**Hand-over note: light-powered ornamental robot fish**

The customer makes tank accessories and supplies a large aquarium manufacturer, who wants a transparent, faceted robot fish to sell with its lit tanks. Prices are reopened every year. The customer therefore wants bought parts that more than one source can supply, and no step that rests on one skilled fitter. The fish sells at the upper end for an ornament. Looks and reliability come first, but the cost will be questioned line by line.

Volume: 20,000 a year.

What it must do:
- Swim slowly on light alone, with no battery to change or charge. The electrics are rated 3 V.
- Under the hood lamp, which gives about a twentieth of full sun at the water's surface, make a move at least every 30 seconds.
- Look alive: the tail beats, and the head is not rigid.
- Get away from the glass unaided. There is no remote control.
- In the dark, settle upright on the bottom. It must not float at the surface.

Limits:
- It goes in through the hood's hatch: at most 160 mm wide over everything, and 120 mm tall as it rests.
- At most 220 mm long, so that it can turn in the smallest tank.
- At most 130 g in air.

Surroundings:
- It stays in fresh water at 20 to 28 °C, up to 500 mm deep, for months: IP68.
- Live fish and plants share the tank, so nothing driven that could cut them may be open to them from the side.
- Owners lift it out by hand. It must take a 10 N push on the nose from any direction.

Care by the owner:
- Adjust it to the tank's own water.
- Remove weed and slime from whatever moves in the water.
- Both jobs need only a small cross-head screwdriver.

---

**1. What the light and the water allow**

A panel that gives 60 mA in full sun gives 3 mA under the hood lamp. A small 3 V motor takes about 55 mA, so it can't run directly from the panels. The fish has to save up and swim in bursts.

Water warming from 20 to 28 °C loses 0.2% of its density. For a fish that displaces 118 cm³ that is 0.24 g, so the owner needs at least that much adjustment. At 500 mm depth the pressure is 5 kPa, which is low. The hard part is keeping water out for months.

**2. A flooded shell round a small dry capsule**

Sealing the whole shell is the obvious layout. At about 145 cm³ it would need 145 g to sink, which is over the limit before head and tail are added. I let the water into the shell and keep only the drive dry, in a capsule of about 34 mm.

Two foam rods, 14 mm across and 55 mm long, and a foam block under the roof replace about 23 cm³ of water. The rods lie high, which keeps the fish upright. Eight slots at the top of the roof's bays let trapped air out.

**3. Three panels and one store**

One 54 x 36 mm panel fills the flat roof. Two more beside it would make the back over 100 mm wide. They go behind the clear flanks instead, which lean 19.5 degrees and face slightly down, toward light returned by glass and gravel.

I count on 3 mA from the top panel and 1 mA from each flank. A one-second burst takes 55 mA x 1 s = 0.055 C, so 5 mA, less 0.5 mA for the electronics, refills it in 12 s. On a 0.47 F capacitor that costs 0.12 V, and the burst runs from 2.3 V to about 2.2 V. Each panel has its own diode, so a shaded one doesn't drain the others. A 2.5 V regulator protects the 3 V capacitor in sunlight. Regulator, timer and detectors are micropower types, held to 0.5 mA together. At 1.2 mA, the wait in the weakest light, with 1 mA from each panel, would be 55 / (3 - 1.2) = 31 s.

**4. No shaft through the wall**

A lip seal that presses with only 1 N, at a friction of 0.3 on a 2 mm shaft, takes 1 x 0.3 x 1 mm = 0.3 mN m. That is two thirds of what the output has, and the seal wears.

Two ferrite rings therefore face each other across the capsule's 1.05 mm end wall, 2.45 mm apart. They pull with an estimated 0.7 N. Domed shaft ends in acetal cups carry that pull and keep the rings off the wall.

**5. Propeller for thrust, tail for life**

A tail alone can't back the fish off the glass. A propeller alone looks like a boat. One motor drives both.

| | Propeller | Tail magnet |
|---|---|---|
| Teeth | 12:30, 24:18 | 12:30, 10:32, 8:20 |
| Reduction | 1.875 | 20 |
| Speed under load | 1,040 rpm | 98 rpm, 1.6 beats a second |
| Torque needed (estimate) | 0.15 mN m | 1.3 mN m at its peak |
| At the motor, 80% efficient | 0.10 mN m | 0.08 mN m |

The sum is 0.18 mN m against the motor's 0.3 running. The coupling should slip at 1.3 mN m, and the stalled motor could give 0.8 x 1.875 x 1.5 = 2.25. If the propeller jams, the coupling therefore slips and the tail keeps beating.

The second output turns a ring magnet in a cylinder under the capsule. The ring pulls and pushes a 6 mm magnet on the tail lever through the plastic, and a fixed ring below centres the lever. A rod through a bellows would put a flexing seal back into the design. Stops limit the tail to 25 degrees each way. I expect a beat of 11.

**6. Backing off the glass**

The 23.6 mm propeller runs in a duct with about 0.8 mm round its tips. Reversed in a plain duct, it would blow on the capsule's end. A wall slanted by 30 degrees turns that jet out of a window on the fish's right. The window ends only 0.4 mm ahead of the blades, and left open it would admit a fish up to 17 mm across. Five hoops moulded with the guard therefore bar it, 0.8 mm thick with gaps of 2.2 mm.

Every twelfth burst runs astern for one second, and another follows after its own refill, so the fish should back away and turn. Two seconds at a stretch would take 110 / 2.5 = 44 s to refill in the weakest light.

**7. Head, jaw and fins without power**

These move with the body's shiver and the current. The head swings 10 degrees each way on a 2.2 mm acetal shaft. A stay across the cheeks gives it a lower bearing.

The worst push is sideways on the nose, against the head's stop: 10 N x 45 mm / 16.7 mm = 27 N. That shears the shaft at 27 / 3.8 mm² = 7 MPa.

The pectoral fins are soft film on wire brackets, tilted by 20 degrees so that they turn some thrust into lift.

**8. Floating level**

The owner adds or removes washers on an M2 screw in the open stern. Five large ones (0.12 g each in water) and four small ones (0.03 g) are fitted, so 0.72 g can come off, three times the 0.24 g needed. The screw has 3.2 mm to spare for more.

A steel rod under the belly, 1.4 g in water and centred 23 mm from its pivot, is turned by hand until the fish lies level. A wire feeler with an 11.5 mm ball meets the bottom first.

**9. Making 20,000 a year**

- **Clear shell, capsule, guard and tail lever:** moulded PC, mostly 1.2 mm thick. The volume pays for tools, and moulding brings bosses, ribs and bearings with the wall. Deep faces get 0.6 degrees of draft. The 1.7 mm screws form their own threads.
- **Jaw:** moulded PS, because it lies close to water in density.
- **Gears and drive-shaft bearings:** moulded acetal, which hardly swells in damp. The crown wheel is ABS, because a magnet is bonded to it.
- **Fins:** die-cut, PVC for the dorsal and pectoral fins and PP for the tail.
- **Brackets and feeler:** bent stainless spring wire. The stepped shafts are headed from stainless wire.
- **Floats:** sawn foam, sealed with epoxy paint.
- **Bought:** panels, a common size 300 motor, magnets, O-rings, capacitor, connectors, pins and screws.

**10. Leads**

Each panel has two 0.6 mm leads, with slack, to a sealed plug on the capsule's lid. The sockets' tails pass through one potted entry to the board. The motor's leads have a loop, so that the lid can come 15 mm off before they are unplugged.

**11. Assembly and service**

1. Bond the flank panels into the hull and fit the trim rod.
2. Build the gears between two plates, with the motor screwed behind the first. Fit the board to the lid.
3. Load and close the capsule. Add the lower cylinder, guard, propeller and tail, then run and leak-test this unit.
4. Lower it into the hull and screw it from below.
5. Plug in the panels. Screw on the back, with its panel and floats.
6. Add the head, neck shaft and clip, then fins, feeler and washers.

For cleaning, two screws release the guard with propeller, wet shaft and tail. The capsule stays shut.

**12. Check against the brief**

- Length: met, 198 mm of 220 with the tail straight.
- Width: met, 133 mm of 160, and about 136 mm with the fins bent.
- Height at rest: met, 108 mm of 120.
- Mass: met, 118 g of 130, calculated.
- Light alone, 3 V: met, with no battery. How well it swims is to be tested.
- A move every 30 s: not shown yet, as the panels' currents are estimates and must be measured under the lamp at 500 mm. Below 55 / 30 + 0.5 = 2.3 mA in all, even without the starting current, the burst must be shortened. In the weakest light, at 1 mA from each panel, a burst ahead or astern is refilled in 55 / (3 - 0.5) = 22 s. In 30 s the panels give 2.5 x 30 = 75 mC, so 20 mC is left for the motor's starting current. That covers 0.09 s at the 0.27 A of a stalled motor.
- Moving tail and head: to be tested. The beat rests on estimated magnet forces.
- Leaving the glass: to be tested. With an open window I estimate 8 to 13 mN astern. The bars cover 0.8 / 3 = 27% of it, and if the jet loses as much, 5.9 to 9.5 mN is left against the tail's 5 ahead. The trial has to show whether that clears the glass in two short bursts.
- Settling upright: to be tested. The centre of buoyancy lies an estimated 4 mm above the centre of gravity.
- Not floating at the surface: not shown. The washers leave the fish heavy by 0.03 g at most, and each degree of cooling can lift it by about 0.24 / 8 = 0.03 g. The owner's instructions must have it trimmed at the tank's coldest, and a trial must show how it then swims when warm. At 28 °C it can be 0.24 + 0.03 = 0.27 g heavy, while the fins lift only about 0.03 g at 5 mA, so it may just hop along the bottom.
- IP68 at 500 mm: to be tested. The pressure closes the lid with 0.005 x 887 mm² = 4.4 N.
- 10 N on the nose: to be tested. The neck shaft takes 7 MPa of shear and, between shelf and hub, about 27 x 1.1 / 1.05 = 28 MPa of bending, against acetal's yield at about 60 MPa. The head's thin shell needs a trial push.
- Blades guarded from the side: missed for whatever is slimmer than the window's 2.2 mm gaps. The duct and the bars keep larger fish out, but small fry, a fin or a leaf edge-on might get in just ahead of the blades. Before release, the window needs bars close enough to keep fry out; their spacing has to be found by trial, as closer bars take more of the jet astern and of the flow that the propeller draws ahead. The model doesn't have these closer bars yet.
- Owner's care: met for the washers and for taking off the guard, which need only the screwdriver. The propeller stays in the guard, and the bars leave only 2.2 mm gaps to reach weed wound on the shaft ahead of it. Whether that rinses out or can be picked out with the screwdriver is to be tested. Head, jaw and disc must rinse clean in place, which is to be tested, because taking them off means drawing the neck's clip.
- Second sources: to be tested. Motor, screws and O-rings are common sizes, but the two-pole ring magnets and the panels with sealed leads still need a second supplier.
- No skilled fitter: to be tested. Shoulders and seats place most parts, but the crown wheel's 0.1 mm of end float is set with a shim.
- Cost: not costed. Many small mouldings and glued joints are the first place to look in price talks.

Trade-offs I accept: nothing holds a set depth, and every fish must be trimmed in water.

Two more points stay open. Below about 4.5 mA in all, the fish hops along the bottom, and I count on only 5. The customer has yet to say whether hopping will do; if not, the panels must give more, and the owner must trim the fish again whenever the tank's temperature changes. The floats rely on their paint to stay dry, so painted floats must be soaked for months at 500 mm and weighed before release.

design.py (build123d, millimetres) builds the pieces and their assembly, and ends with product, the parts list, where each made piece names the folder of its shop programs. Its other words: bodies: what moves as one, the first standing still; joins: how the copies of a body hold; joints: a tree, each at 0 in the pose drawn; stops: copies that meet at the end of a range; couples: gears, screws, belts and cables; cables: drawn only; order: each copy with the way it comes from, and how far; show: about six seconds of the product at work; yearly: how many are made in a year; spec: the ratings, loads, sizes and flows of such a product; drives: what moves each axis; balances: it walks, flies, swims or balances. Part 1 of 3:

FILE: design.py
"""Solar aquarium robot fish: a clear faceted shell round a sealed drive capsule."""
import math

from build123d import *

# The nose points to -y and the neck axis stands at y = 0. Heights count from the capsule's axis.

AXIS_HEIGHT = 52  # over the tank floor, resting on the feeler
WALL = 1.2
DRAFT = 1  # short faces
DEEP_DRAFT = 0.6  # polished faces over 10 deep
GLUE = 0.05  # a side, in a cemented seat

# Pins and screws
PIN_D, PIN_EDGE = 1.5, 0.3
DOME_H = 0.25  # a shaft's end, which takes thrust at one point
LEAD_IN = 0.3
PIN_TIGHT = 1.49  # in acetal and PP: pressed on a straight knurl, 1.62 over its ridges
PIN_KEYED = 1.68  # in ABS: bonded over that knurl
PIN_FREE = 1.7  # moulded hole that runs on a pin
PIN_BONDED = 1.55  # in PC and ABS, which a press fit would crack
SCREW_D, SCREW_HEAD_D, SCREW_HEAD_H = 1.7, 3.2, 1.4
SCREW_PILOT, SCREW_CLEAR, SCREW_BOSS = 1.35, 1.9, 4.2
SCREW_LONG, SCREW_MID, SCREW_SHORT = 6, 5, 4  # each enters its boss by 2 d or more
PILOT_DEPTH = 5.4

# Shell
BODY_LENGTH = 60
TOP_X, TOP_Z = 20.3, 28
SEAM_X, SEAM_Z = 32.4, 17.3
BELLY_X, BELLY_Z = 19.2, -20
FLANK_LEAN = math.degrees(math.atan2(SEAM_X - BELLY_X, SEAM_Z - BELLY_Z))
FRAME = WALL / math.sin(math.radians(FLANK_LEAN))  # depth of the frame round a flank panel
BOW_NOTCH = 3  # the front wall is a shallow V, in which the head swings
BELLY_EDGE = [(15.9, 31), (12.8, 33.5), (7.7, 47), (7, 53.5)]
BELLY_SCREW = (11.5, 28.5)
FRONT_SCREW = (7.5, 0)
REAR_SCREW = (29.8, 62)
BOSS_LENGTH = PILOT_DEPTH + WALL
SADDLES, SADDLE_WIDTH = (17, 42), 14  # ribs under the capsule
STEM_X, STEM_Y = 2.4, 2.7  # post on the front wall, over the lower neck lug
SHELF_X, SHELF_T = 17.5, 2  # upper neck lug, whose edge stops the head
LIP_X, LIP_DEPTH, RIB = 29.6, 1, 1.05  # tongue that locates the back in the hull
HATCH_X, HATCH_Z = 13, 25.8  # opening in the stern, for the trim float
VENT_X, VENT_W, VENTS = 19.1, 1.4, [(7.5, 8), (21.5, 12), (36.5, 12), (52, 11)]  # y, length: at the top of every bay under the roof
DORSAL_LUGS, DORSAL_LUG = (10, 19, 28, 37, 46), (1.2, 6, 2.4)  # on alternate sides of the fin
DORSAL_T = 0.5
DORSAL_FRONT = [(4.5, TOP_Z), (12.4, 39.7), (30, 55.8)]
DORSAL_SCALLOPS = [((36, 54), (44, 55.5)), ((47.5, 51.5), (53.5, 51)), ((50, 40), (52, TOP_Z))]  # lower trailing edge

# Solar panels and floats
PANEL_L, PANEL_W, PANEL_T = 54, 36, 1.2
CELL_L, CELL_W, CELL_T, CELL_GAP = 25.8, 34, 0.3, 0.8
CELL_STRIPS = 3  # two rows of three cells in series; their narrow gaps lie under grid lines
GRID_LINES, GRID_W = 11, 0.2
GRID_PITCH = (CELL_W + GRID_W) / (GRID_LINES + 1)
PANEL_SEAL, PANEL_SEAL_Y = (6, 5, 1.2), -15  # resin over the joints of its leads
LOOP_Y, LOOP_RETURN, WRAP_Y = 17, 6.5, 26  # slack on a flank panel's back, and where it climbs the capsule
TOP_LOOP_X, TOP_LOOP_Y, TOP_LOOP_R = 10, 50, 2.2  # slack under the top panel
FLANK_PANEL_Y, TOP_PANEL_Y, TOP_PANEL_Z = 31, 31.5, TOP_Z - WALL - GLUE - PANEL_T
FLOAT_D, FLOAT_X, FLOAT_Z, FLOAT_Y = 14, 20, 16.8, 3.2  # foamed polystyrene, 0.03 g/cm3, sealed all over with white epoxy paint
FLOAT_LENGTH = 55
# Cut for each lot of fish, then sealed. It lies to the trim rod's side, and carries that rod's weight
TRIM_FLOAT, TRIM_FLOAT_AT = (21.6, 8.6, 33.2), (-1.7, 28)  # width, height, length; x, y of its front
FLOAT_CRADLES, CRADLE_T = (13, 45), 1.4
# Ballast: washers on a screw in the open stern, taken off or added; in water a large one weighs 0.12 g, a small one 0.03
BALLAST_AT, BALLAST_LARGE, BALLAST_SMALL = (-16.5, 6.6), 5, 4  # on the guard's foot
BALLAST_BOSS_D, BALLAST_SCREW_L = 6.8, 10

# Head: corners of its facets, on the +x side
HEAD_WALL = 1.1
CROWN = (10.8, -2.4, TOP_Z)
NOSE = (5.3, -45, 1.3)
CHEEKBONE = (11.6, -34.6, 1.4)
TEMPLE = (16.3, -2.4, 21)
MOUTH_Z = -14.8
LIP = (5.5, -45.3, MOUTH_Z)
MOUTH_CORNER = (16.5, -27, MOUTH_Z)
JOWL = (19.9, -11, MOUTH_Z)
GILL = (-6, -8)  # y, z of the knee in the rear edge
SKIRT_FRONT, SKIRT_REAR, SKIRT_Z = -23.5, -12, -20.3
BLOWHOLE_D, BLOWHOLE_Y = 8, -14.6
LEDGE_X, LEDGE_H, LEDGE_REAR = 19.6, 4.6, -9.5
EYE_D, EYE_T, EYE_AT = 7, 0.5, (14, -26, 1.8)
NECK_D, NECK_FREE = 2.2, 2.4
NECK_HUB_D, NECK_HUB_Z, NECK_TOP = 4.8, SEAM_Z + SHELF_T + 0.1, 26
NECK_RIB_Y = -10
NECK_HEAD_D, NECK_HEAD_H = 3.7, 2.8
NECK_SWING = 10
STAY_Z, STAY_T, STAY_EYE_D = -17.2, 1.5, 4.7  # the head's lower bearing
STAY_KNEE_X, STAY_REAR = 13, -10
PAD_X, PAD_REAR, PAD_TOP = 16, -7.4, 11  # inside each cheek: holds the fin's wires, and seats the stay
STAY_KEY_Y, STAY_KEY_W = -12, 1.2
CLIP_GROOVE, CLIP_D, CLIP_T, CLIP_TURN = 1.5, 4, 0.4, 20  # E-clip DIN 6799

# Jaw and its bar
BAR_Y, BAR_Z, BAR_D = -17.8, -8.5, 2.4
BAR_HEAD_D, BAR_HEAD_H, BAR_TIP_D = 3.8, 1.3, 1.6
JAW_Z, JAW_LIP_Z, JAW_WALL = -22.3, -18.5, 1.5
JAW_CHIN, JAW_HEEL = (5.2, -43.6), (15.1, -22.3)
JAW_HEEL_Z, JAW_LUG_R, JAW_FLOOR_REAR = -15.5, 2.6, -21
JAW_RAKE = 0.3  # of its rear edge, which lands on the stay when the mouth is open
JAW_HOLE_D, JAW_HOLES = 4.4, [(-3.4, -35.6), (3.4, -35.6), (-7.3, -28), (0, -28), (7.3, -28)]
JAW_SHUT, JAW_OPEN = 8, 7

# Disc under the chin
DISC_D, DISC_T, DISC_Z = 32, 4, -24.5
DISC_LAND, DISC_GROOVE, DISC_RIM = 0.8, 1.5, 2.9
DISC_HOLES, DISC_HOLE_D, DISC_HOLE_R, DISC_TURN = 6, 5, 8.5, 35
BUSH_D, BUSH_FLANGE_D, DISC_HUB_D, DISC_PLAY = 4.4, 6.2, 8.8, 0.12

# Pectoral fins: u runs outward from the screw, v upward
FIN_T = 0.5
FIN_AT, FIN_SWEEP, FIN_TILT, FIN_DROOP = (29, 0.6, -14.8), 20, 20, 17
FIN_TIPS = [(38.5, 24.6), (40.5, 6.9), (38.3, -10.4), (28.8, -27)]
FIN_SCALLOPS = [(36.8, 15), (36.2, -1.4), (30.7, -16.7)]
FIN_HOLES, FIN_HOLE_D, FIN_SLIT = [(22.7, 4.9), (22.4, -7.4)], 1.8, 0.7
FIN_ROOT = [(-2.4, -4.6), (-4.6, -1.4), (-3.1, 3.3), (0.6, 4.9)]
FIN_SCREW_D, FIN_SCREW_L, FIN_SCREW_HEAD = 2, 5, (3.5, 1.3)
FIN_SCREW_CLEAR = 2.2
FIN_SPIGOT_D, FIN_SPIGOT_FLATS = 5, 3.4  # its two flats key the fin to the plate
FIN_SPIGOT_H = 0.4  # the washer seats on it, and squeezes the film by 20%
PLATE_KEY_U, PLATE_KEY_H = (-4.1, -4.8, -5.3), 1.6  # stands between the bracket's legs, and keys the plate to them
FIN_WASHER, FIN_NUT = (2.2, 7, 0.5), (4, 1.6)
PLATE_EDGE = [(3.8, 0), (2.8, 3.6), (-0.6, 5.1), (-4, 3.6)]
PLATE_TAB_U, PLATE_TAB_V, PLATE_TAB_RISE = -5.8, 2.6, 0.7
WIRE_D, WIRE_BEND, WIRE_HOLE = 0.5, 1.4, 0.6
WIRE_KNEES = [(-5.2, 3.1), (-6.7, -3.6)]  # where the legs leave the fin's plane
WIRE_HOOKS, WIRE_HOOK_X, WIRE_HOOK_L = [(-8.8, -8.8), (-12.2, -13.8)], 21.6, 5.8
FIN_FLEX, FIN_FLEX_U = 15, 4  # the film bends just beyond its root plate

# Capsule
LID_Y, MOUTH_Y, SHOULDER_Y, NOSE_Y, END_Y = 7, 8.4, 46.5, 50, 69.9
END_WALL = 1.05
BORE_R, SEAT_R, NOSE_R = 15.7, 14.5, 9.5
RING_R, RING_L = 18.4, 4.8
ORING_BORE, ORING_CORD, GLAND_R, GLAND_L = 31, 1.5, 16.8, 2.1  # squeezed by 20%
GLAND_LEAD, GLAND_ANGLE = 1.4, 20  # the mouth opens wider than the fitted ring
GLAND_Y = MOUTH_Y + GLAND_LEAD
SPIGOT_R, SPIGOT_END = 15.6, 14
EAR_X = 19.8
GRIP_TAB, GRIP_TAB_R, GRIP_TAB_ANGLE = (5, 7), 18.4, 45  # the lid is pulled by these two and its bridge
SOCKET_D, SOCKET_L = 5.6, 2.1  # seat the pivot cups on both faces of the end wall
CUP_D, CUP_L, CUP_BORE, CUP_EDGE = 3.2, 2.9, 1.65, 0.2  # 1.55 of journal
CUP_TIGHT = 0.02  # too light to strain the PC; crush ribs hold a cup that comes out small
CUP_RIBS, CUP_RIB_D, CUP_CRUSH = 3, 0.3, 0.08
CUP_SEAT = 0.8  # its flat floor
KEY_W, KEY_H, KEY_L = 1.6, 1, 2.5
ENTRY_Z, ENTRY_PITCH, ENTRY_SLOT, ENTRY_DEPTH, ENTRY_HOLE = 8, 2, (14, 3.2), 2.2, 1
LEAD_D = 0.6
LEADS_X = [ENTRY_PITCH * (k - 2.5) for k in range(6)]
COUPLER_D, COUPLER_Z, COUPLERS_X = 5, 21.2, (6, 0, -6)  # sealed plugs of the left, top and right panel, over the capsule
COUPLER_NECK_D, COUPLER_SOCKET_L, COUPLER_GRIP_L = 4, 8, 6
COUPLER_NOSE = (3.6, 1.3, 5)  # diameter, flat that keys it, length
BOARD_Y, BOARD_D, BOARD_T, BOARD_SCREW = 12.6, 28, 1, (11, 0)
PUSHER_D, PUSHER_CLEAR = 5, 5.4  # post on the lid, through the board
MOTOR_PAD, MOTOR_PAD_SQUEEZE = (6, 3), 1  # firm sponge, which holds the gear frame on its shoulder with about 4 N
BOARD_HOLE = 0.8
STORE_D, STORE_L, STORE_WIRE, STORE_PITCH = 5, 12, 0.5, 2
STORE_AT, STORE_LEG = (-7, -8.5), 2  # between its holes; the can lies on the board
JACK, JACK_AT, JACK_DEPTH = (4, 4.25, 2.9), (5.9, -2.4), 3  # JST SH, 2 ways, side entry
PLUG_W, PLUG_L, PLUG_NOSE_H, PLUG_PITCH = 3, 5, 1.9, 1
MOTOR_LOOPS = {1: [((6.6, 5, 1.8), (0, 1)), ((9.2, 7.5, 2.4), (1, 0)), ((12.4, 3, 2.6), (0, -1)),
                   ((12.4, -3, 5.3), (0, -1)), ((10.2, -5.2, 5.3), (-1, 0)), ((8, -3, 5.3), (0, 1))],
               -1: [((5.4, 7, 2.2), (0, 1)), ((1.5, 11, 3), (-1, 0)), ((-3, 11, 3.4), (-1, 0)), ((-8, 6, 5), (0, -1))]}  # over the board's face

# Lower cylinder, feeler and trim rod
WELL_Y, WELL_D, WELL_Z, PORT_Z, PORT_LAP = 58, 17, -26, -16.3, 1.8
WELL_BORE, PORT_D = 14.6, 14.2
STALK_D, STALK_Z = 4.4, -36.3
POST_D = 4.2
FEELER_D, FEELER_HOLE, FEELER_GRIP, FEELER_BEND, FEELER_KNEE = 0.5, 0.55, 5, 3, 60.5
BALL_D, BALL_Y = 11.5, 74
BALL_Z = BALL_D / 2 - AXIS_HEIGHT
TRIM_Y, TRIM_BOSS_D, TRIM_BOSS_Z, TRIM_BOSS_TOP = 32, 5.6, -27.4, BELLY_Z - 1.15
ROD_D, ROD_L, ROD_Z, ROD_STUB, ROD_ANGLE = 2.2, 54, -24.5, 4, 36
TRIM_RANGE = [-32, 62]  # from the lower cylinder to the peg under the belly
TRIM_PEG_D, TRIM_PEG_R, TRIM_PEG_Z = 2.4, 10.4, -25.6
WASHER = (2.2, 5, 0.3)
TRIM_JOURNAL_D, TRIM_JOURNAL_TOP = 3.5, BELLY_Z + WALL + 0.05  # the screw seats on it, clear of the hull
FRICTION_RING = (TRIM_JOURNAL_D, 1.5)  # squeezed by 20%

# Motor and gears
MOTOR_Y = 33
MOTOR_D, MOTOR_BODY, MOTOR_CAP, MOTOR_TABS, MOTOR_TAB_X = 24.4, 12.3, 2.5, 2.5, 8
MOTOR_SHAFT_D, MOTOR_SHAFT_L, MOTOR_BOSS_D, MOTOR_BOSS_H = 2, 6, 6, 1.2
MOTOR_SCREW_R, MOTOR_SCREW_ANGLE, MOTOR_SCREW_L, MOTOR_SCREW_HEAD = 8.5, 120, 4, (4, 1.6)
MOTOR_REAR = MOTOR_Y - MOTOR_BODY - MOTOR_BOSS_H
MOTOR_RPM, MOTOR_TORQUE, MOTOR_STALL = 2250, 0.0003, 0.0015  # at 2 V: free; N m running and stalled
# The lay gear has three steps: the motor drives the first, the second drives the output to the propeller, the third the crown pinion's wheel
MODULE, SHIFT, ADDENDUM, BACKLASH = 0.4, 0.2, 1, 0.08
MOTOR_TEETH, LAY_TEETH, STEP_TEETH, OUTPUT_TEETH, PINION_TEETH, WHEEL_TEETH = 12, 30, 24, 18, 10, 32
DEDENDUM, CROWN_DEDENDUM = 1.25, 1.6
CROWN_MODULE, CROWN_SHIFT, CROWN_PINION_TEETH, CROWN_TEETH = 0.6, 0.25, 8, 20
RATIO = LAY_TEETH / MOTOR_TEETH * OUTPUT_TEETH / STEP_TEETH
CENTRES, CROWN_PINION_Z = MODULE * (MOTOR_TEETH + LAY_TEETH) / 2, -8.2
LAY_ANGLE = math.degrees(math.acos(-CROWN_PINION_Z / 2 / CENTRES))  # from straight down: as far from the crown pinion as from the motor
LAY_AT = tuple(Vector(0, -CENTRES).rotate(Axis.Z, -LAY_ANGLE))[:2]
FRAME_T, FRAME_R, BEARING_PLATE_Y = 1.5, 15.2, 45
PILLAR_R, PILLAR_ANGLES, PILLAR_D, PILLAR_SEAT = 10.6, (155, 335, 65), 4.2, 0.5  # the first two take the screws
FINGER, FINGER_GAP = (1.8, 4), 0.4
FRAME_WINDOW_D = 7.2
GUIDE_D, GUIDE_END, OUTRIGGER_D, OUTRIGGER_T = 4.4, 55, 3.2, 1.6
FACE, HUB_D, GEAR_PLAY = 2.2, 3.4, 0.2
MOTOR_PINION_L = 4.2  # pressed on until it is flush with the shaft
LAY_Y, LAY_STEP_L, LAY_L, LAY_PIN_Y, LAY_PIN_L = 36.4, 5.5, 8.4, 34, 12
LAY_RECESS = (4, 6.6, 3.8)
OUTPUT_Y, OUTPUT_BODY_D = 39.6, 2
OUTPUT_SHAFT_L = END_Y - CUP_SEAT - OUTPUT_Y
CROWN_PINION_Y, CROWN_PINION_HUB, CROWN_AXLE_L = 42.5, (6.4, 3), 16
CROWN_PINION_L = GUIDE_END - OUTRIGGER_T - GEAR_PLAY - CROWN_PINION_Y
# The crown's contact ratio is 1.24; with the wheel 0.2 lower it is still over 1, and 0.35 higher the teeth still have backlash
CROWN_R, CROWN_FACE, CROWN_TIP_Z, CROWN_ROOT_Z = 6.8, 1, -10.25, -11.8
CROWN_LAND, CROWN_FLANK, CROWN_RELIEF = 0.25, 18, 0.5  # a tooth's width at the tip, its half angle, and the fall of its tip toward the rim
CROWN_WEB_Z, CROWN_SHANK_D = -13, 5.9
CROWN_TOP, CROWN_FOOT, CROWN_BORE = -8.8, -20.3, 2.1
CROWN_PIN_D, CROWN_PIN_L, CROWN_PIN_HEAD = 2, 18, (3.4, 0.8)
CROWN_FLOAT, CROWN_PIN_SPARE = 0.1, 0.5  # the pin is bonded with its head on a shim of this float, and stays short of its hole's floor
CROWN_PIN_TOP = CROWN_TOP + CROWN_FLOAT

# Magnets
COUPLING_MAGNET, MAGNET_GAP = (7, 14, 2.5), 0.7  # bore, diameter, thickness
HUB_FLANGE_D, HUB_L, HUB_SPIGOT, HUB_RECESS = 10, 2.4, 0.6, 0.8  # the pivot cup reaches into the recess
TAIL_MAGNET, TAIL_MAGNET_U, TAIL_MAGNET_Z = (6, 6), -17.3, -18.5  # diameter, length; its front, the south pole
CROWN_MAGNET = (5, 10, 2)
CROWN_MAGNET_TOP = TAIL_MAGNET_Z + CROWN_MAGNET[2] / 2  # level with the tail's magnet, which thus neither lifts the wheel nor presses it down
CENTRING_MAGNET = (6, 12, 4)  # north pole up; it is the keel weight too
HOLDER_D, HOLDER_BORE, HOLDER_FLOOR, HOLDER_PLAY = 8.4, 6.25, 1, 0.1  # a cup welded over the tail's magnet, which shuts it in dry
WELD_RIDGE_H, WELD_RIDGE_ANGLE = 0.3, 60  # energy director round its mouth, which melts into the seam
HOLDER_U = TAIL_MAGNET_U + TAIL_MAGNET[1] + HOLDER_PLAY + WALL
WET_Y = END_Y + END_WALL
INNER_HUB_Y, OUTER_HUB_Y = END_Y - MAGNET_GAP - COUPLING_MAGNET[2], WET_Y + MAGNET_GAP + COUPLING_MAGNET[2]

# Propeller and its guard
PROP_D, PROP_BLADES, PROP_PITCH, PROP_T, PROP_CHORD = 23.6, 3, 28, 0.9, 8
PROP_Y, PROP_HUB_D, PROP_HUB_L, WET_BODY_D = 94, 4.2, 5.4, 2
WET_SHAFT_L = PROP_Y + PROP_HUB_L / 2 - WET_Y - CUP_SEAT
GUARD_FOOT, HOOD_Y, DUCT_Y, GUARD_END = 57, 67.2, 91, 97
GUARD_R, DUCT_R, GUARD_LEG, GUARD_PLAY = 13.8, 12.6, 10, 0.1
GUARD_SCREW_X, GUARD_FOOT_T, GUARD_BOSS_D, GUARD_KEY_X = 15.6, 1.5, 3.9, 13.2
# A slanted wall shields the capsule's end. Ahead, the propeller draws through the window behind it; astern, it blows out there, clear of the hull
DEFLECTOR_Y, DEFLECTOR_ANGLE, WINDOW_X = 79.7, 30, 3
WINDOW_BARS, WINDOW_BAR_T, WINDOW_GAP = 5, 0.8, 2.2  # hoops across the window, which keep fish off the blades
END_FLOAT = 0.6  # between the magnet's hub and the stern tube; the magnets hold the shaft forward
STERN_TUBE_Y, STERN_TUBE_END, STERN_TUBE_D = OUTER_HUB_Y + HUB_L + END_FLOAT, 89.2, 5.8
STERN_BUSH = (2.1, 3.6, 4)  # bore, seat, length: the shaft runs right through, so its journal doesn't depend on the float
STERN_FLANGE = (5, 1)
LUG_D, LUG_Z = 4.6, 14.8
STOP_D, STOP_U, STOP_Z = 3, 9, 17

# Tail: u runs aft from the pin
TAIL_Y, TAIL_SWING, TAIL_Z, TAIL_T = 87, 25, -2, 0.5
TAIL_BEAT = 11  # each way, against the water; the stops stand at the full swing
TAIL_FRONT, TAIL_LEADING, TAIL_TIP = (16, 16), [(19, 17.3), (27.5, 23.4), (41.6, 29.4)], (65.4, 33.9)
TAIL_TRAILING = [(54.7, 26), (49.6, 19), (48.6, 10.7), (51.6, 0)]
LEVER_LOW, LEVER_REAR, LEVER_BEVEL, KNUCKLE_D = -18, 25, 5, 4.2
FORK_Z, FORK_GAP, FORK_U = 18.5, LUG_Z + 0.1, 12  # the lever forks round the duct
ARM_W, ARM_T, TAIL_RIB_L = 7.2, 2.4, 15
TAIL_SCREW_U, TAIL_SCREW_PITCH, TAIL_HOLE_D, TAIL_BOSS_L = 21, 7.5, 3.4, 3.2
CLAMP_W, CLAMP_H = 7, 14
TAIL_PIN_L = 6  # one in each arm of the fork

UP = (Align.CENTER, Align.CENTER, Align.MIN)
DOWN = (Align.CENTER, Align.CENTER, Align.MAX)


def slope(angle):
    return math.tan(math.radians(angle))


def both(x, *rest):
    """A place and its mirror image."""
    return [(x, *rest), (-x, *rest)]


def symmetric(half):
    """Closes a half outline by its mirror image in x."""
    return [*half, *[(-x, y) for x, y in reversed(half) if x]]


def outline(points, plane=Plane.XY):
    with BuildSketch(plane) as sketch:
        Polygon(*points, align=None)
    return sketch.sketch


def across(y):
    """The section plane (x, z) at station y; it faces the nose."""
    return Plane.XZ.offset(-y)


def cone(d, z0, z1, draft=DRAFT):
    """A boss or core pin, d across at z0, that narrows toward z1."""
    with BuildPart() as part:
        revolve(outline([(0, z0), (d / 2, z0), (d / 2 - abs(z1 - z0) * slope(draft), z1), (0, z1)], Plane.XZ), Axis.Z)
    return part.part


def drafted(points, z0, z1, draft=DEEP_DRAFT, inset=0):
    """A plan drawn from z0 to z1, its sides leaning in by the draft."""
    with BuildPart() as part:
        for z, step in ((z0, inset), (z1, inset + abs(z1 - z0) * slope(draft))):
            with BuildSketch(Plane.XY.offset(z)):
                Polygon(*points, align=None)
                if step:
                    offset(amount=-step, kind=Kind.INTERSECTION)
        loft(ruled=True)
    return part.part


def oblong(x0, x1, y0, y1):
    return [(x0, y0), (x1, y0), (x1, y1), (x0, y1)]


def ring(bore, d, t, edge=0):
    with BuildPart() as part:
        Cylinder(d / 2, t, align=UP)
        Cylinder(bore / 2, t, align=UP, mode=Mode.SUBTRACT)
        if edge:
            chamfer(part.edges().filter_by(GeomType.CIRCLE), edge)
    return part.part


def pin(d, length, edge=0.15):
    with BuildPart() as part:
        Cylinder(d / 2, length, align=UP)
        chamfer(part.edges().filter_by(GeomType.CIRCLE), edge)
    return part.part


def bore(d, mouth, end):
    """A hole along z, with a lead-in at its mouth."""
    with BuildPart() as part:
        revolve(outline([(0, mouth), (d / 2 + LEAD_IN, mouth), (d / 2, mouth + math.copysign(LEAD_IN, end - mouth)), (d / 2, end), (0, end)], Plane.XZ), Axis.Z)
    return part.part


def polar(r, angle):
    return tuple(Vector(r, 0).rotate(Axis.Z, angle))[:2]


def bent_wire(points, d, radius):
    with BuildPart() as part:
        with BuildLine() as path:
            FilletPolyline(*points, radius=radius)
        with BuildSketch(Plane(points[0], z_dir=Vector(points[1]) - Vector(points[0]))):
            Circle(d / 2)
        sweep(path=path.wire())
    return part.part


def pan_screw(d, length, head_d, head_h, point):
    with BuildPart() as screw:
        Cylinder(head_d / 2, head_h, align=UP)
        fillet(screw.edges().sort_by(Axis.Z)[-1], head_h / 2)
        with Locations((0, 0, head_h)):
            for turn in (0, 90):
                Box(head_d * 0.55, d / 4, head_h * 0.65, rotation=(0, 0, turn), align=DOWN, mode=Mode.SUBTRACT)
        revolve(outline([(0, 0), (d / 2, 0), (d / 2, point[1] - length), (point[0] / 2, -length), (0, -length)], Plane.XZ), Axis.Z)
    return screw.part


# ---- Shell

def flank_x(z, inset=0):
    """Half the hull's width at height z, on a face that lies inset under the flank."""
    return BELLY_X + (z - BELLY_Z) * slope(FLANK_LEAN) - inset / math.cos(math.radians(FLANK_LEAN))


def hull_section(inset, floor):
    return symmetric([(flank_x(floor, inset), floor), (flank_x(SEAM_Z, inset), SEAM_Z)])


def back_section(inset):
    run = (SEAM_X - TOP_X) / (TOP_Z - SEAM_Z)
    foot = SEAM_X - inset * math.hypot(1, run)
    return symmetric([(foot, SEAM_Z), (foot - (TOP_Z - inset - SEAM_Z) * run, TOP_Z - inset)])


def shell_body(section, z_far, inset=0):
    """What lies within the section, between the V front and the flat rear."""
    plan = symmetric([(0, BOW_NOTCH), (1.5 * SEAM_X, -BOW_NOTCH / 2), (1.5 * SEAM_X, BODY_LENGTH)])
    with BuildPart() as body:
        extrude(outline(section, across(0)), 2 * BODY_LENGTH, both=True)
        add(drafted(plan, SEAM_Z, z_far, inset=inset), mode=Mode.INTERSECT)
    return body.part


def stem_section():
    return symmetric([(STEM_X, BELLY_Z), (STEM_X + (SEAM_Z - BELLY_Z) * slope(DEEP_DRAFT), SEAM_Z)])


def capsule_r(y):
    return BORE_R + WALL - (y - MOUTH_Y) * slope(DEEP_DRAFT)


def nose_r(y):
    return NOSE_R + WALL - (y - NOSE_Y) * slope(DEEP_DRAFT)


def trim_peg():
    """Where the peg stands, so that the rod meets it at the forward end of its range."""
    x, y = polar(TRIM_PEG_R, 180 - ROD_ANGLE + TRIM_RANGE[1] + math.degrees(math.asin((ROD_D + TRIM_PEG_D - 0.15) / 2 / TRIM_PEG_R)))
    return x, TRIM_Y + y


def make_hull():
    floor = BELLY_Z + WALL
    rear = BODY_LENGTH + 1
    ledge = flank_x(floor, FRAME)
    with BuildPart() as hull:
        add(shell_body(hull_section(0, BELLY_Z), BELLY_Z))
        add(shell_body(hull_section(WALL, floor), BELLY_Z, WALL), mode=Mode.SUBTRACT)
        # The stern is open between the panel frames, and the belly narrows to a keel
        extrude(outline(hull_section(FRAME, floor), across(rear)), 2 * WALL + 1, mode=Mode.SUBTRACT)
        with BuildPart(mode=Mode.SUBTRACT):
            extrude(outline(symmetric([(BELLY_X, BELLY_Z), (ledge, floor)]), across(rear)), rear - BELLY_EDGE[0][1])
            extrude(outline(symmetric([(BELLY_X, 0), (BELLY_X, BELLY_EDGE[0][1] - 2), *BELLY_EDGE]), Plane.XY.offset(BELLY_Z)), WALL, mode=Mode.SUBTRACT)
        with Locations((0, WELL_Y, BELLY_Z)):
            Cylinder(WELL_D / 2 + 0.3, WALL, align=UP, mode=Mode.SUBTRACT)
        # Ledges that carry the flank panels
        seat = Vector(slope(FLANK_LEAN), 1).normalized() * WALL
        for side in (1, -1):
            corners = [Vector(BELLY_X, BELLY_Z), Vector(BELLY_X, BELLY_Z) + seat, Vector(ledge, floor) + seat, Vector(ledge, floor)]
            extrude(outline([(side * p.X, p.Y) for p in corners], across(BODY_LENGTH - WALL)), BODY_LENGTH - WALL - BOW_NOTCH + 0.5)
        # Saddles under the capsule
        for y in SADDLES:
            with BuildSketch(across(y)):
                with Locations((0, floor)):
                    Rectangle(SADDLE_WIDTH, 3, align=(Align.CENTER, Align.MIN))
                Circle(capsule_r(y) + 0.1, mode=Mode.SUBTRACT)
            extrude(amount=RIB / 2, both=True)
        # Stem post and lower neck lug
        with BuildPart():
            extrude(outline(stem_section(), across(BOW_NOTCH + WALL / 2)), BOW_NOTCH)
            split(bisect_by=Plane((0, STEM_Y, BELLY_Z), z_dir=(0, 1, -slope(DEEP_DRAFT))))
        with BuildSketch(Plane.XY.offset(BELLY_Z)):
            Circle(STEM_X)
            Rectangle(2 * STEM_X, BOW_NOTCH, align=(Align.CENTER, Align.MIN))
            Circle(NECK_FREE / 2, mode=Mode.SUBTRACT)
        extrude(amount=2 * WALL)
        # Bosses for the back's screws, each tied to its wall
        for (x, y), reach in ((FRONT_SCREW, BOW_NOTCH), (REAR_SCREW, BODY_LENGTH - WALL / 2 - REAR_SCREW[1])):
            with Locations(*both(x, y)):
                add(cone(SCREW_BOSS, SEAM_Z, SEAM_Z - BOSS_LENGTH))
                add(drafted(oblong(-1, 1, *sorted((0, reach))), SEAM_Z, SEAM_Z - BOSS_LENGTH, DRAFT))
            with Locations(*both(x, y, SEAM_Z)):
                Cylinder(SCREW_PILOT / 2, PILOT_DEPTH, align=DOWN, mode=Mode.SUBTRACT)
        with Locations(*both(*BELLY_SCREW, BELLY_Z)):
            Cylinder(SCREW_CLEAR / 2, WALL, align=UP, mode=Mode.SUBTRACT)
        with Locations((0, TRIM_Y, BELLY_Z)):
            Cylinder(TRIM_JOURNAL_D / 2 + 0.1, WALL, align=UP, mode=Mode.SUBTRACT)
        with Locations(trim_peg()):
            add(cone(TRIM_PEG_D, BELLY_Z, TRIM_PEG_Z))
    return hull.part


def neck_stop_y():
    """Where the head's rear edge arrives at the end of its swing, level with the shelf."""
    z = SEAM_Z + SHELF_T
    y = CROWN[1] + (GILL[0] - CROWN[1]) * (TOP_Z - z) / (TOP_Z - GILL[1])
    edge = cheek_plane().intersect(Axis((0, y, z), (1, 0, 0)))
    return Vector(edge).rotate(Axis.Z, NECK_SWING).Y


def hatch_section(y):
    """The notch in the rear wall."""
    return outline(symmetric([(HATCH_X + 1, SEAM_Z), (HATCH_X, HATCH_Z)]), across(y))


def make_back():
    ceiling = TOP_Z - WALL
    with BuildPart() as back:
        add(shell_body(back_section(0), TOP_Z))
        add(shell_body(back_section(WALL), TOP_Z, WALL), mode=Mode.SUBTRACT)
        extrude(hatch_section(BODY_LENGTH + 1), 2 * WALL + 1, mode=Mode.SUBTRACT)
        with BuildSketch(Plane.XY.offset(ceiling)):
            for y, length in VENTS:
                with Locations(*both(VENT_X, y)):
                    SlotOverall(length, VENT_W, 90)
        extrude(amount=WALL, mode=Mode.SUBTRACT)
        # Under the roof: tongues into the hull, and cradles for the floats, whose ends locate the top panel
        with BuildPart() as ribs:
            add(drafted(oblong(LIP_X, LIP_X + RIB, 2 * WALL, BODY_LENGTH - 1.25 * WALL), TOP_Z, SEAM_Z - LIP_DEPTH, 0))
            for y in FLOAT_CRADLES:
                add(drafted(oblong(PANEL_W / 2 + 0.2, LIP_X + RIB, y - CRADLE_T / 2, y + CRADLE_T / 2), ceiling, SEAM_Z))
            with Locations((FLOAT_X, BODY_LENGTH / 2, FLOAT_Z)):
                Cylinder(FLOAT_D / 2 + GLUE, BODY_LENGTH, rotation=(90, 0, 0), mode=Mode.SUBTRACT)
            mirror(about=Plane.YZ)
            with BuildPart(mode=Mode.INTERSECT):
                add(shell_body(back_section(WALL / 2), TOP_Z, WALL / 2))
                with Locations((0, BODY_LENGTH / 2, SEAM_Z)):
                    Box(2 * SEAM_X, BODY_LENGTH, LIP_DEPTH, align=DOWN)
        # Shelf with the upper neck bearing, and ears for the rear screws
        with BuildSketch(Plane.XY.offset(SEAM_Z)):
            Polygon(*symmetric([(0, BOW_NOTCH + WALL / 2), (SHELF_X, BOW_NOTCH * (1 - SHELF_X / SEAM_X) + WALL / 2), (SHELF_X, neck_stop_y())]), align=None)
            SlotCenterToCenter(2 * FRONT_SCREW[0], 2 * STEM_X)
            Circle(NECK_FREE / 2, mode=Mode.SUBTRACT)
            with Locations(*both(*FRONT_SCREW)):
                Circle(SCREW_CLEAR / 2, mode=Mode.SUBTRACT)
        extrude(amount=SHELF_T)
        with BuildSketch(Plane.XY.offset(SEAM_Z)):
            with Locations(*both(*REAR_SCREW)):
                Circle(SCREW_BOSS / 2)
                Rectangle(SCREW_BOSS, REAR_SCREW[1] - BODY_LENGTH + WALL / 2, align=(Align.CENTER, Align.MAX))
                Circle(SCREW_CLEAR / 2, mode=Mode.SUBTRACT)
        extrude(amount=WALL)
        with Locations(*[((-1) ** k * (DORSAL_T + DORSAL_LUG[0]) / 2, y, TOP_Z) for k, y in enumerate(DORSAL_LUGS)]):
            Box(*DORSAL_LUG, align=UP)
    return back.part


def make_dorsal_fin():
    with BuildPart() as fin:
        with BuildSketch():
            with BuildLine():
                Spline(*DORSAL_FRONT)
                start = DORSAL_FRONT[-1]
                for hollow, point in DORSAL_SCALLOPS:
                    ThreePointArc(start, hollow, point)
                    start = point
                Line(start, DORSAL_FRONT[0])
            make_face()
        extrude(amount=DORSAL_T)
    return fin.part


def make_float():
    with BuildPart() as rod:
        Cylinder(FLOAT_D / 2, FLOAT_LENGTH, align=UP)
    return rod.part


def make_trim_float():
    with BuildPart() as block:
        Box(*TRIM_FLOAT, align=(Align.CENTER, Align.MAX, Align.MIN))
    return block.part


# ---- Solar panel, a bought unit: its back lies on z = 0, its length along y

def cell_fields():
    with BuildSketch(Plane.XY.offset(PANEL_T - CELL_T)) as fields:
        pitch = (CELL_W + GRID_W) / CELL_STRIPS
        with GridLocations(pitch, CELL_L + CELL_GAP, CELL_STRIPS, 2):
            Rectangle(pitch - GRID_W, CELL_L)
    return fields.sketch


def make_panel_grid():
    with BuildPart() as grid:
        with BuildSketch(Plane.XY.offset(PANEL_T - CELL_T / 2)):
            Rectangle(CELL_W, CELL_GAP)
            with GridLocations(GRID_PITCH, 0, GRID_LINES, 1):
                Rectangle(GRID_W, 2 * CELL_L + CELL_GAP)
        extrude(amount=CELL_T / 2)
    return grid.part


def make_panel_cells():
    with BuildPart() as cells:
        extrude(cell_fields(), CELL_T)
        add(make_panel_grid(), mode=Mode.SUBTRACT)
    return cells.part


def make_panel():
    with BuildPart() as panel:
        Box(PANEL_W, PANEL_L, PANEL_T, align=UP)
        fillet(panel.edges().filter_by(Axis.Z), 1)
        with Locations((0, PANEL_SEAL_Y)):
            Box(*PANEL_SEAL, align=DOWN)
        extrude(cell_fields(), CELL_T, mode=Mode.SUBTRACT)
        add(make_panel_grid(), mode=Mode.SUBTRACT)
    return panel.part


# ---- Head

def facet(a, b, c):
    """The plane through three corners, facing out of the head."""
    normal = (Vector(b) - Vector(a)).cross(Vector(c) - Vector(a))
    return Plane(a, z_dir=normal if normal.dot(Vector(a) - Vector(0, BAR_Y, 0)) > 0 else -normal)


def forehead_plane():
    return facet(CROWN, NOSE, (0, *NOSE[1:]))


def cheek_plane():
    return facet(TEMPLE, CHEEKBONE, MOUTH_CORNER)


def head_body(inset):
    """Forehead, nose, brows, snout, cheeks and jowls; open behind and below."""
    foot = (JOWL[0] + (MOUTH_Z - JAW_Z) * slope(DRAFT), JOWL[1], JAW_Z)
    middle = [forehead_plane(), facet(NOSE, LIP, (0, *LIP[1:]))]
    sides = [facet(CROWN, NOSE, CHEEKBONE), facet(NOSE, CHEEKBONE, LIP), cheek_plane(), facet(MOUTH_CORNER, JOWL, foot)]
    sides += [Plane((-p.origin.X, p.origin.Y, p.origin.Z), z_dir=(-p.z_dir.X, p.z_dir.Y, p.z_dir.Z)) for p in sides]
    with BuildPart() as body:
        with Locations((0, NOSE[1] / 2, 0)):
            Box(2 * SEAM_X, BODY_LENGTH, 3 * TOP_Z)
        for plane in middle + sides:
            split(bisect_by=plane.offset(-inset), keep=Keep.BOTTOM)
    return body.part


def head_profile(front):
    """Seen from the side: mouth line, skirt and rear edge."""
    return [(front, MOUTH_Z), MOUTH_CORNER[1:], (SKIRT_FRONT, SKIRT_Z), (SKIRT_REAR, SKIRT_Z), GILL, CROWN[1:], (front, TOP_Z)]


def jaw_heel():
    """The jaw's rear edge (y, z), from its floor up to the pivot lug."""
    return [(BAR_Y + JAW_LUG_R + JAW_RAKE, JAW_Z), (BAR_Y + JAW_LUG_R, BAR_Z)]


def stay_front():
    """Where that edge arrives when the mouth is open."""
    pivot = Vector(BAR_Y, BAR_Z)
    low, high = (pivot + (Vector(corner) - pivot).rotate(Axis.Z, JAW_OPEN) for corner in jaw_heel())
    return low.X + (high.X - low.X) * (STAY_Z - low.Y) / (high.Y - low.Y)


def stay_key(play=0):
    return oblong(PAD_X + LEAD_IN - play, JOWL[0] + 1, STAY_KEY_Y - STAY_KEY_W / 2 - play, STAY_KEY_Y + STAY_KEY_W / 2 + play)


def make_head():
    with BuildPart() as head:
        add(head_body(0))
        with BuildSketch(Plane.YZ):  # ledges that carry the bar
            with Locations((BAR_Y, BAR_Z)):
                Circle(LEDGE_H / 2)
                Rectangle(LEDGE_REAR - BAR_Y, LEDGE_H, align=(Align.MIN, Align.CENTER))
        extrude(amount=LEDGE_X, both=True)
        add(head_body(HEAD_WALL), mode=Mode.SUBTRACT)
        # Pads inside the cheeks; the stay slides up their keys and seats under them
        with BuildPart():
            add(drafted(oblong(PAD_X, JOWL[0] + 1, stay_front() - LEAD_IN, PAD_REAR), PAD_TOP, STAY_Z + STAY_T))
            add(drafted(stay_key(), STAY_Z + STAY_T, STAY_Z - LEAD_IN, 0))
            mirror(about=Plane.YZ)
            add(head_body(HEAD_WALL / 2), mode=Mode.INTERSECT)
        with BuildSketch():  # round in the forehead's plane, and cored upright
            with Locations((0, BLOWHOLE_Y)):
                Ellipse(BLOWHOLE_D / 2, BLOWHOLE_D / 2 * forehead_plane().z_dir.Z)
        extrude(amount=TOP_Z, mode=Mode.SUBTRACT)
        extrude(outline(head_profile(LIP[1] - 1), Plane.YZ), SEAM_X, both=True, mode=Mode.INTERSECT)
        # Hub for the neck shaft, on a rib under the forehead
        add(cone(NECK_HUB_D, TOP_Z, NECK_HUB_Z))
        with BuildPart():
            add(drafted(oblong(-HEAD_WALL * 0.7, HEAD_WALL * 0.7, NECK_RIB_Y, 0), TOP_Z, NECK_HUB_Z, DRAFT))
            add(head_body(0), mode=Mode.INTERSECT)
        with Locations((0, 0, NECK_TOP)):
            Cylinder(NECK_FREE / 2, NECK_TOP - NECK_HUB_Z, align=DOWN, mode=Mode.SUBTRACT)
        extrude(head_cross_holes(), SEAM_X, both=True, mode=Mode.SUBTRACT)
    return head.part


def head_cross_holes():
    with BuildSketch(Plane.YZ) as holes:
        with Locations((BAR_Y, BAR_Z)):
            Circle(BAR_D / 2 + GLUE)
        with Locations(*WIRE_HOOKS):
            Circle(WIRE_HOLE / 2)
    return holes.sketch


def make_eye():
    with BuildPart() as eye:
        Cylinder(EYE_D / 2, EYE_T, align=UP)
    return eye.part


def make_jaw():
    plan = symmetric([JAW_CHIN, JAW_HEEL, (JAW_HEEL[0], 0)])
    with BuildPart() as jaw:
        add(drafted(plan, JAW_Z, 0))
        add(drafted(plan, 0, JAW_Z, inset=JAW_WALL + JAW_Z * slope(DEEP_DRAFT)), mode=Mode.SUBTRACT)
        with BuildSketch(Plane.YZ):  # low at the lip, rising to the pivot lugs
            Polygon((LIP[1], JAW_Z), *jaw_heel(), (BAR_Y - JAW_LUG_R, BAR_Z), (JAW_HEEL[1], JAW_HEEL_Z),
                    (JAW_CHIN[1], JAW_LIP_Z), (LIP[1], JAW_LIP_Z), align=None)
            with Locations((BAR_Y, BAR_Z)):
                Circle(JAW_LUG_R)
                Circle(BAR_D / 2 + 0.1, mode=Mode.SUBTRACT)
        extrude(amount=SEAM_X, both=True, mode=Mode.INTERSECT)
        with BuildSketch(Plane.XY.offset(JAW_Z)):  # floor with its drain holes
            Polygon(*symmetric([JAW_CHIN, JAW_HEEL, (JAW_HEEL[0], JAW_FLOOR_REAR)]), align=None)
            with Locations(*JAW_HOLES):
                Circle(JAW_HOLE_D / 2, mode=Mode.SUBTRACT)
        extrude(amount=WALL)
    return jaw.part


def make_jaw_bar():
    with BuildPart() as bar:
        revolve(outline([(0, -BAR_HEAD_H), (BAR_HEAD_D / 2 - 0.4, -BAR_HEAD_H), (BAR_HEAD_D / 2, 0.4 - BAR_HEAD_H), (BAR_HEAD_D / 2, 0), (BAR_D / 2, 0), (BAR_D / 2, 2 * LEDGE_X),
                         (BAR_TIP_D / 2, 2 * LEDGE_X), (BAR_TIP_D / 2, 2 * LEDGE_X + BAR_HEAD_H), (0, 2 * LEDGE_X + BAR_HEAD_H)], Plane.XZ), Axis.Z)
    return bar.part


def make_bar_cap():
    with BuildPart() as cap:
        Cylinder(BAR_HEAD_D / 2, BAR_HEAD_H, align=UP)
        chamfer(cap.edges().sort_by(Axis.Z)[-1], 0.3)
        Cylinder(BAR_TIP_D / 2 + GLUE / 2, BAR_HEAD_H, align=UP, mode=Mode.SUBTRACT)
    return cap.part


def make_neck_stay():
    """Spans the cheeks just over the hull's lug, so that a knock on the nose shears the neck shaft and doesn't bend it. Its front edge stops the jaw."""
    r, front = STAY_EYE_D / 2, stay_front()
    with BuildPart() as stay:
        with BuildSketch(Plane.XY.offset(STAY_Z)):
            Polygon(*symmetric([(0, -r), (STAY_KNEE_X, front), (JOWL[0], front), (JOWL[0], STAY_REAR), (STAY_KNEE_X + 1, STAY_REAR), (r / 2, r * 0.8)]), align=None)
            for side in (1, -1):
                Polygon(*[(side * x, y) for x, y in stay_key(GLUE)], align=None, mode=Mode.SUBTRACT)
            Circle(r)
            Circle(NECK_FREE / 2, mode=Mode.SUBTRACT)
        extrude(amount=STAY_T)
        add(head_body(HEAD_WALL + GLUE), mode=Mode.INTERSECT)
    return stay.part


def make_neck_shaft():
    with BuildPart() as shaft:
        Cylinder(NECK_D / 2, NECK_TOP - 0.5 - DISC_Z, align=UP)
        Cylinder(NECK_HEAD_D / 2, NECK_HEAD_H, align=DOWN)
        chamfer(shaft.edges().filter_by(GeomType.CIRCLE).sort_by(Axis.Z)[::3], 0.3)
        with Locations((0, 0, STAY_Z + STAY_T - DISC_Z - 0.1)):
            add(ring(CLIP_GROOVE, NECK_HEAD_D, CLIP_T + 0.1), mode=Mode.SUBTRACT)
    return shaft.part


def make_neck_clip():
    with BuildPart() as clip:
        add(ring(CLIP_GROOVE, CLIP_D, CLIP_T))
        Box(CLIP_D, CLIP_GROOVE * 0.85, CLIP_T, align=(Align.MIN, Align.CENTER, Align.MIN), mode=Mode.SUBTRACT)
    return clip.part


def make_disc():
    r, hub = DISC_D / 2, DISC_HUB_D / 2
    with BuildPart() as disc:
        revolve(outline([(BUSH_FLANGE_D / 2 + DISC_PLAY, 0), (r, 0), (r, DISC_LAND), (r - DISC_GROOVE, DISC_T / 2), (r, DISC_T - DISC_LAND), (r, DISC_T),
                         (r - DISC_RIM, DISC_T), (r - DISC_RIM - 0.1, WALL), (hub + 0.1, WALL), (hub, DISC_T), (BUSH_D / 2 + DISC_PLAY, DISC_T),
                         (BUSH_D / 2 + DISC_PLAY, WALL), (BUSH_FLANGE_D / 2 + DISC_PLAY, WALL)], Plane.XZ), Axis.Z)
        with PolarLocations(DISC_HOLE_R, DISC_HOLES):
            Cylinder(DISC_HOLE_D / 2, WALL, align=UP, mode=Mode.SUBTRACT)
    return disc.part


def make_disc_bush():
    with BuildPart() as bush:
        Cylinder(BUSH_D / 2, DISC_T, align=UP)
        chamfer(bush.edges().sort_by(Axis.Z)[-1], 0.2)
        Cylinder(BUSH_FLANGE_D / 2, WALL, align=UP)
        Cylinder(NECK_FREE / 2, DISC_T, align=UP, mode=Mode.SUBTRACT)
    return bush.part


# ---- Pectoral fins

def fin_frame(side):
    """The fin's front face, at the screw: x outward, y up, z forward on the +x side and aft on the other."""
    sweep_back, tilt = math.radians(FIN_SWEEP), math.radians(FIN_TILT)
    out = Vector(side * math.cos(sweep_back), -math.sin(sweep_back), 0)
    ahead = Vector(-side * math.sin(sweep_back), -math.cos(sweep_back), 0) * math.cos(tilt) - Vector(0, 0, math.sin(tilt))
    return Plane((side * FIN_AT[0], *FIN_AT[1:]), x_dir=out, z_dir=ahead * side)


def plate_frame(side):
    """The root plate's back face: z forward on both sides."""
    fin = fin_frame(side)
    return Plane(fin.origin, x_dir=fin.x_dir.rotate(Axis((0, 0, 0), fin.z_dir), -FIN_DROOP), z_dir=fin.z_dir * side)


def bracket_points(side):
    """Hook, leg, eye round the screw, leg, hook."""
    plate, behind = plate_frame(side), -(FIN_SPIGOT_H + FIN_WASHER[2] + WIRE_D / 2)
    on_plate = lambda u, v: tuple(plate.from_local_coords((u, side * v, behind)))
    legs = [[(side * (WIRE_HOOK_X - WIRE_HOOK_L), y, z), (side * WIRE_HOOK_X, y, z), on_plate(*knee)] for knee, (y, z) in zip(WIRE_KNEES, WIRE_HOOKS)]
    # Both legs are tangent to the eye, and meet beyond it
    upper, lower = (math.atan2(abs(v), -u) - math.asin(WIRE_BEND / math.hypot(u, v)) for u, v in WIRE_KNEES)
    apex = Vector(WIRE_BEND / math.sin((upper + lower) / 2), 0).rotate(Axis.Z, math.degrees(lower - upper) / 2)
    return [*legs[0], on_plate(apex.X, apex.Y), *reversed(legs[1])]


def make_left_bracket():
    return bent_wire(bracket_points(1), WIRE_D, WIRE_BEND)


def make_right_bracket():
    return bent_wire(bracket_points(-1), WIRE_D, WIRE_BEND)


def fin_spigot(z=0, turn=0):
    """The section on which the fin sits."""
    with BuildSketch(Plane.XY.offset(z)) as spigot:
        Circle(FIN_SPIGOT_D / 2)
        Rectangle(FIN_SPIGOT_FLATS, FIN_SPIGOT_D + 1, turn, mode=Mode.INTERSECT)
    return spigot.sketch


def leg_gap(u):
    """Half the room between the bracket's legs."""
    knee_u, knee_v = WIRE_KNEES[0]
    splay = math.atan2(knee_v, -knee_u) - math.asin(WIRE_BEND / math.hypot(knee_u, knee_v))
    return (WIRE_BEND - WIRE_D / 2 - GLUE) / math.cos(splay) - u * math.tan(splay)


def make_pectoral_fin():
    with BuildPart() as fin:
        with BuildSketch():
            with BuildLine():
                for start, hollow, end in zip(FIN_TIPS, FIN_SCALLOPS, FIN_TIPS[1:]):
                    ThreePointArc(start, hollow, end)
                Polyline(FIN_TIPS[-1], *FIN_ROOT, FIN_TIPS[0])
            make_face()
            for hole, tip in zip(FIN_HOLES, FIN_TIPS[1:]):
                run = Vector(tip) - Vector(hole)
                with Locations(hole):
                    Circle(FIN_HOLE_D / 2, mode=Mode.SUBTRACT)
                    Rectangle(run.length + 1, FIN_SLIT, math.degrees(math.atan2(run.Y, run.X)), (Align.MIN, Align.CENTER), Mode.SUBTRACT)
            add(fin_spigot(turn=-FIN_DROOP), mode=Mode.SUBTRACT)
        extrude(amount=FIN_T)
    return fin.part

def make_root_plate():
    knee, edge = PLATE_EDGE[-1][0], [*PLATE_EDGE, (PLATE_TAB_U, PLATE_TAB_V)]
    with BuildPart() as plate:
        extrude(outline([*edge, *[(u, -v) for u, v in reversed(edge[1:])]]), 2 * WALL)
        with BuildSketch(Plane.XZ):  # the tab leans forward over the bracket's knees
            back = [(-PLATE_TAB_U, 0), (knee, 0), (PLATE_TAB_U, PLATE_TAB_RISE)]
            Polygon(*back, *[(u, w + WALL) for u, w in reversed(back)], align=None)
        extrude(amount=-PLATE_TAB_U, both=True, mode=Mode.INTERSECT)
        extrude(fin_spigot(), -FIN_SPIGOT_H)
        key = [(u, side * leg_gap(max(u, PLATE_KEY_U[1]))) for side in (1, -1) for u in PLATE_KEY_U[::side]]
        add(drafted(key, PLATE_TAB_RISE, -PLATE_KEY_H, 0))
        Hole(FIN_SCREW_CLEAR / 2, WALL)
    return plate.part


def make_nut():
    with BuildPart() as nut:
        with BuildSketch():
            RegularPolygon(FIN_NUT[0] / 2, 6, major_radius=False)
            Circle(FIN_SCREW_D / 2, mode=Mode.SUBTRACT)
        extrude(amount=FIN_NUT[1])
    return nut.part


# ---- Capsule: built along z, which is the product's y; its own y points up

def lid_plan():
    with BuildSketch() as plan:
        Circle(RING_R)
        SlotCenterToCenter(2 * EAR_X, SCREW_BOSS + 0.4)
        with PolarLocations(GRIP_TAB_R, 2, 270 - GRIP_TAB_ANGLE, 2 * GRIP_TAB_ANGLE, endpoint=True):
            RectangleRounded(*GRIP_TAB, WALL)
        with Locations((0, COUPLER_Z + COUPLER_NECK_D / 2 + WALL)):  # the bridge, which carries the panels' sockets
            RectangleRounded(2 * COUPLERS_X[0] + COUPLER_NECK_D + 2 * WALL, COUPLER_Z, 2 * WALL, align=(Align.CENTER, Align.MAX))
        with Locations(*[(x, COUPLER_Z) for x in COUPLERS_X]):
            Circle(COUPLER_NECK_D / 2 + GLUE, mode=Mode.SUBTRACT)
    return plan.sketch


def capsule_room():
    """What the core forms, from the mouth to the end wall, with a trough for the crown pinion."""
    with BuildPart() as room:
        revolve(outline([(0, MOUTH_Y), (GLAND_R + GLAND_LEAD * slope(GLAND_ANGLE), MOUTH_Y), (GLAND_R, GLAND_Y), (GLAND_R, GLAND_Y + GLAND_L),
                         (capsule_r(GLAND_Y + GLAND_L) - WALL, GLAND_Y + GLAND_L), (capsule_r(SHOULDER_Y) - WALL, SHOULDER_Y),
                         (SEAT_R, SHOULDER_Y), (NOSE_R, NOSE_Y), (nose_r(END_Y) - WALL, END_Y), (0, END_Y)], Plane.XZ), Axis.Z)
        with Locations((0, CROWN_PINION_Z)):
            add(cone(FRAME_WINDOW_D, SHOULDER_Y, GUIDE_END))
    return room.part


def below(y):
    """A plane on the capsule's axis at station y, facing up."""
    return Plane((0, 0, y), x_dir=(1, 0, 0), z_dir=(0, 1, 0))


def make_capsule():
    end, ring_end = WET_Y, MOUTH_Y + RING_L
    with BuildPart() as capsule:
        revolve(outline([(0, MOUTH_Y), (RING_R, MOUTH_Y), (RING_R - 0.1, ring_end), (capsule_r(ring_end), ring_end), (capsule_r(SHOULDER_Y), SHOULDER_Y + 0.2),
                         (nose_r(NOSE_Y), NOSE_Y + 0.7), (nose_r(end - 0.6), end - 0.6), (nose_r(end) - 0.6, end), (0, end)], Plane.XZ), Axis.Z)
        with Locations(*both(EAR_X, 0)):
            add(cone(SCREW_BOSS + 0.4, MOUTH_Y, MOUTH_Y + PILOT_DEPTH))
        add(drafted(oblong(-EAR_X, EAR_X, -1, 1), MOUTH_Y, MOUTH_Y + PILOT_DEPTH, DRAFT))
        # Bosses for the propeller guard run out of the flanks; the ribs that tie them to the nose run on as its keys
        with Locations(*both(GUARD_SCREW_X, 0)):
            add(cone(GUARD_BOSS_D + 2 * (GUARD_FOOT - MOUTH_Y) * slope(DEEP_DRAFT), MOUTH_Y, GUARD_FOOT, DEEP_DRAFT))
        add(drafted(oblong(-GUARD_SCREW_X, GUARD_SCREW_X, -KEY_W / 2 - 0.1, KEY_W / 2 + 0.1), SHOULDER_Y + 0.2, GUARD_FOOT))
        with Locations((0, 0, GUARD_FOOT)):
            Box(2 * GUARD_KEY_X, KEY_W - 0.1, GUARD_FOOT_T - LEAD_IN, align=UP)
        # Underneath: feet for the belly screws, and the port for the lower cylinder
        with Locations(below(BELLY_SCREW[1])):
            with Locations(*both(BELLY_SCREW[0], 0)):
                add(cone(SCREW_BOSS + 0.2, -8, BELLY_Z + WALL))
        with Locations(below(WELL_Y)):
            add(cone(WELL_D + 0.2, -NOSE_R / 2, PORT_Z, DEEP_DRAFT))
        with Locations((0, CROWN_PINION_Z)):
            add(cone(FRAME_WINDOW_D + 2 * WALL, SHOULDER_Y, GUIDE_END))
        add(capsule_room(), mode=Mode.SUBTRACT)
        with Locations(below(WELL_Y)):
            add(cone(PORT_D + 0.2, PORT_Z, -NOSE_R / 2, DEEP_DRAFT), mode=Mode.SUBTRACT)
        with Locations(below(BELLY_SCREW[1])):
            with Locations(*both(BELLY_SCREW[0], 0, BELLY_Z + WALL)):
                Cylinder(SCREW_PILOT / 2, PILOT_DEPTH, align=UP, mode=Mode.SUBTRACT)
        with Locations(*both(EAR_X, 0, MOUTH_Y)):
            Cylinder(SCREW_PILOT / 2, PILOT_DEPTH, align=UP, mode=Mode.SUBTRACT)
        with Locations(*both(GUARD_SCREW_X, 0)):  # cored down to the wall
            add(cone(SCREW_PILOT + GLUE, GUARD_FOOT, SHOULDER_Y + 2 * WALL, DEEP_DRAFT), mode=Mode.SUBTRACT)
        # The pivot cups take the magnets' pull back to back, on the unbroken wall
        for face, mouth in ((END_Y, END_Y - SOCKET_L), (end, end + SOCKET_L)):
            add(cone(SOCKET_D, face, mouth))
            add(bore(CUP_D, mouth, face), mode=Mode.SUBTRACT)
        with Locations((0, FRAME_R, SHOULDER_Y)):  # key for the gear frame
            Box(KEY_W, 2 * KEY_H, KEY_L, align=DOWN)
    return capsule.part


def pusher_core():
    """Hollows the lid's post from outside."""
    return cone(PUSHER_D - 2 * WALL, LID_Y, MOTOR_REAR - MOTOR_PAD[1] + MOTOR_PAD_SQUEEZE - WALL)


def make_lid():
    with BuildPart() as lid:
        with BuildSketch(Plane.XY.offset(LID_Y)):
            add(lid_plan())
            with Locations(*both(EAR_X, 0)):
                Circle(SCREW_CLEAR / 2, mode=Mode.SUBTRACT)
        extrude(amount=MOUTH_Y - LID_Y)
        # The spigot; its shoulder pushes the O-ring past the lead-in
        revolve(outline([(SPIGOT_R - WALL - 0.05, MOUTH_Y), (GLAND_R - 0.05, MOUTH_Y), (GLAND_R - 0.1, GLAND_Y), (SPIGOT_R, GLAND_Y), (SPIGOT_R - 0.05, SPIGOT_END - 0.6),
                         (SPIGOT_R - 0.3, SPIGOT_END), (SPIGOT_R - WALL + 0.05, SPIGOT_END)], Plane.XZ), Axis.Z)
        add(cone(PUSHER_D, MOUTH_Y, MOTOR_REAR - MOTOR_PAD[1] + MOTOR_PAD_SQUEEZE))
        add(pusher_core(), mode=Mode.SUBTRACT)
        with Locations(*both(*BOARD_SCREW)):
            add(cone(SCREW_BOSS - 0.2, MOUTH_Y, BOARD_Y))
        with Locations(*both(*BOARD_SCREW, BOARD_Y)):
            Cylinder(SCREW_PILOT / 2, SCREW_MID - BOARD_T + 0.5, align=DOWN, mode=Mode.SUBTRACT)
        # The cup in which the sockets' tails are potted
        with BuildSketch(Plane.XY.offset(MOUTH_Y)):
            with Locations((0, ENTRY_Z)):
                SlotOverall(ENTRY_SLOT[0] + 2 * WALL, ENTRY_SLOT[1] + 2 * WALL)
        extrude(amount=LID_Y + ENTRY_DEPTH + WALL - MOUTH_Y)
        extrude(entry_slot(), ENTRY_DEPTH, mode=Mode.SUBTRACT)
        with Locations(*[(x, ENTRY_Z, LID_Y) for x in LEADS_X]):
            Cylinder(ENTRY_HOLE / 2, ENTRY_DEPTH + WALL, align=UP, mode=Mode.SUBTRACT)
    return lid.part
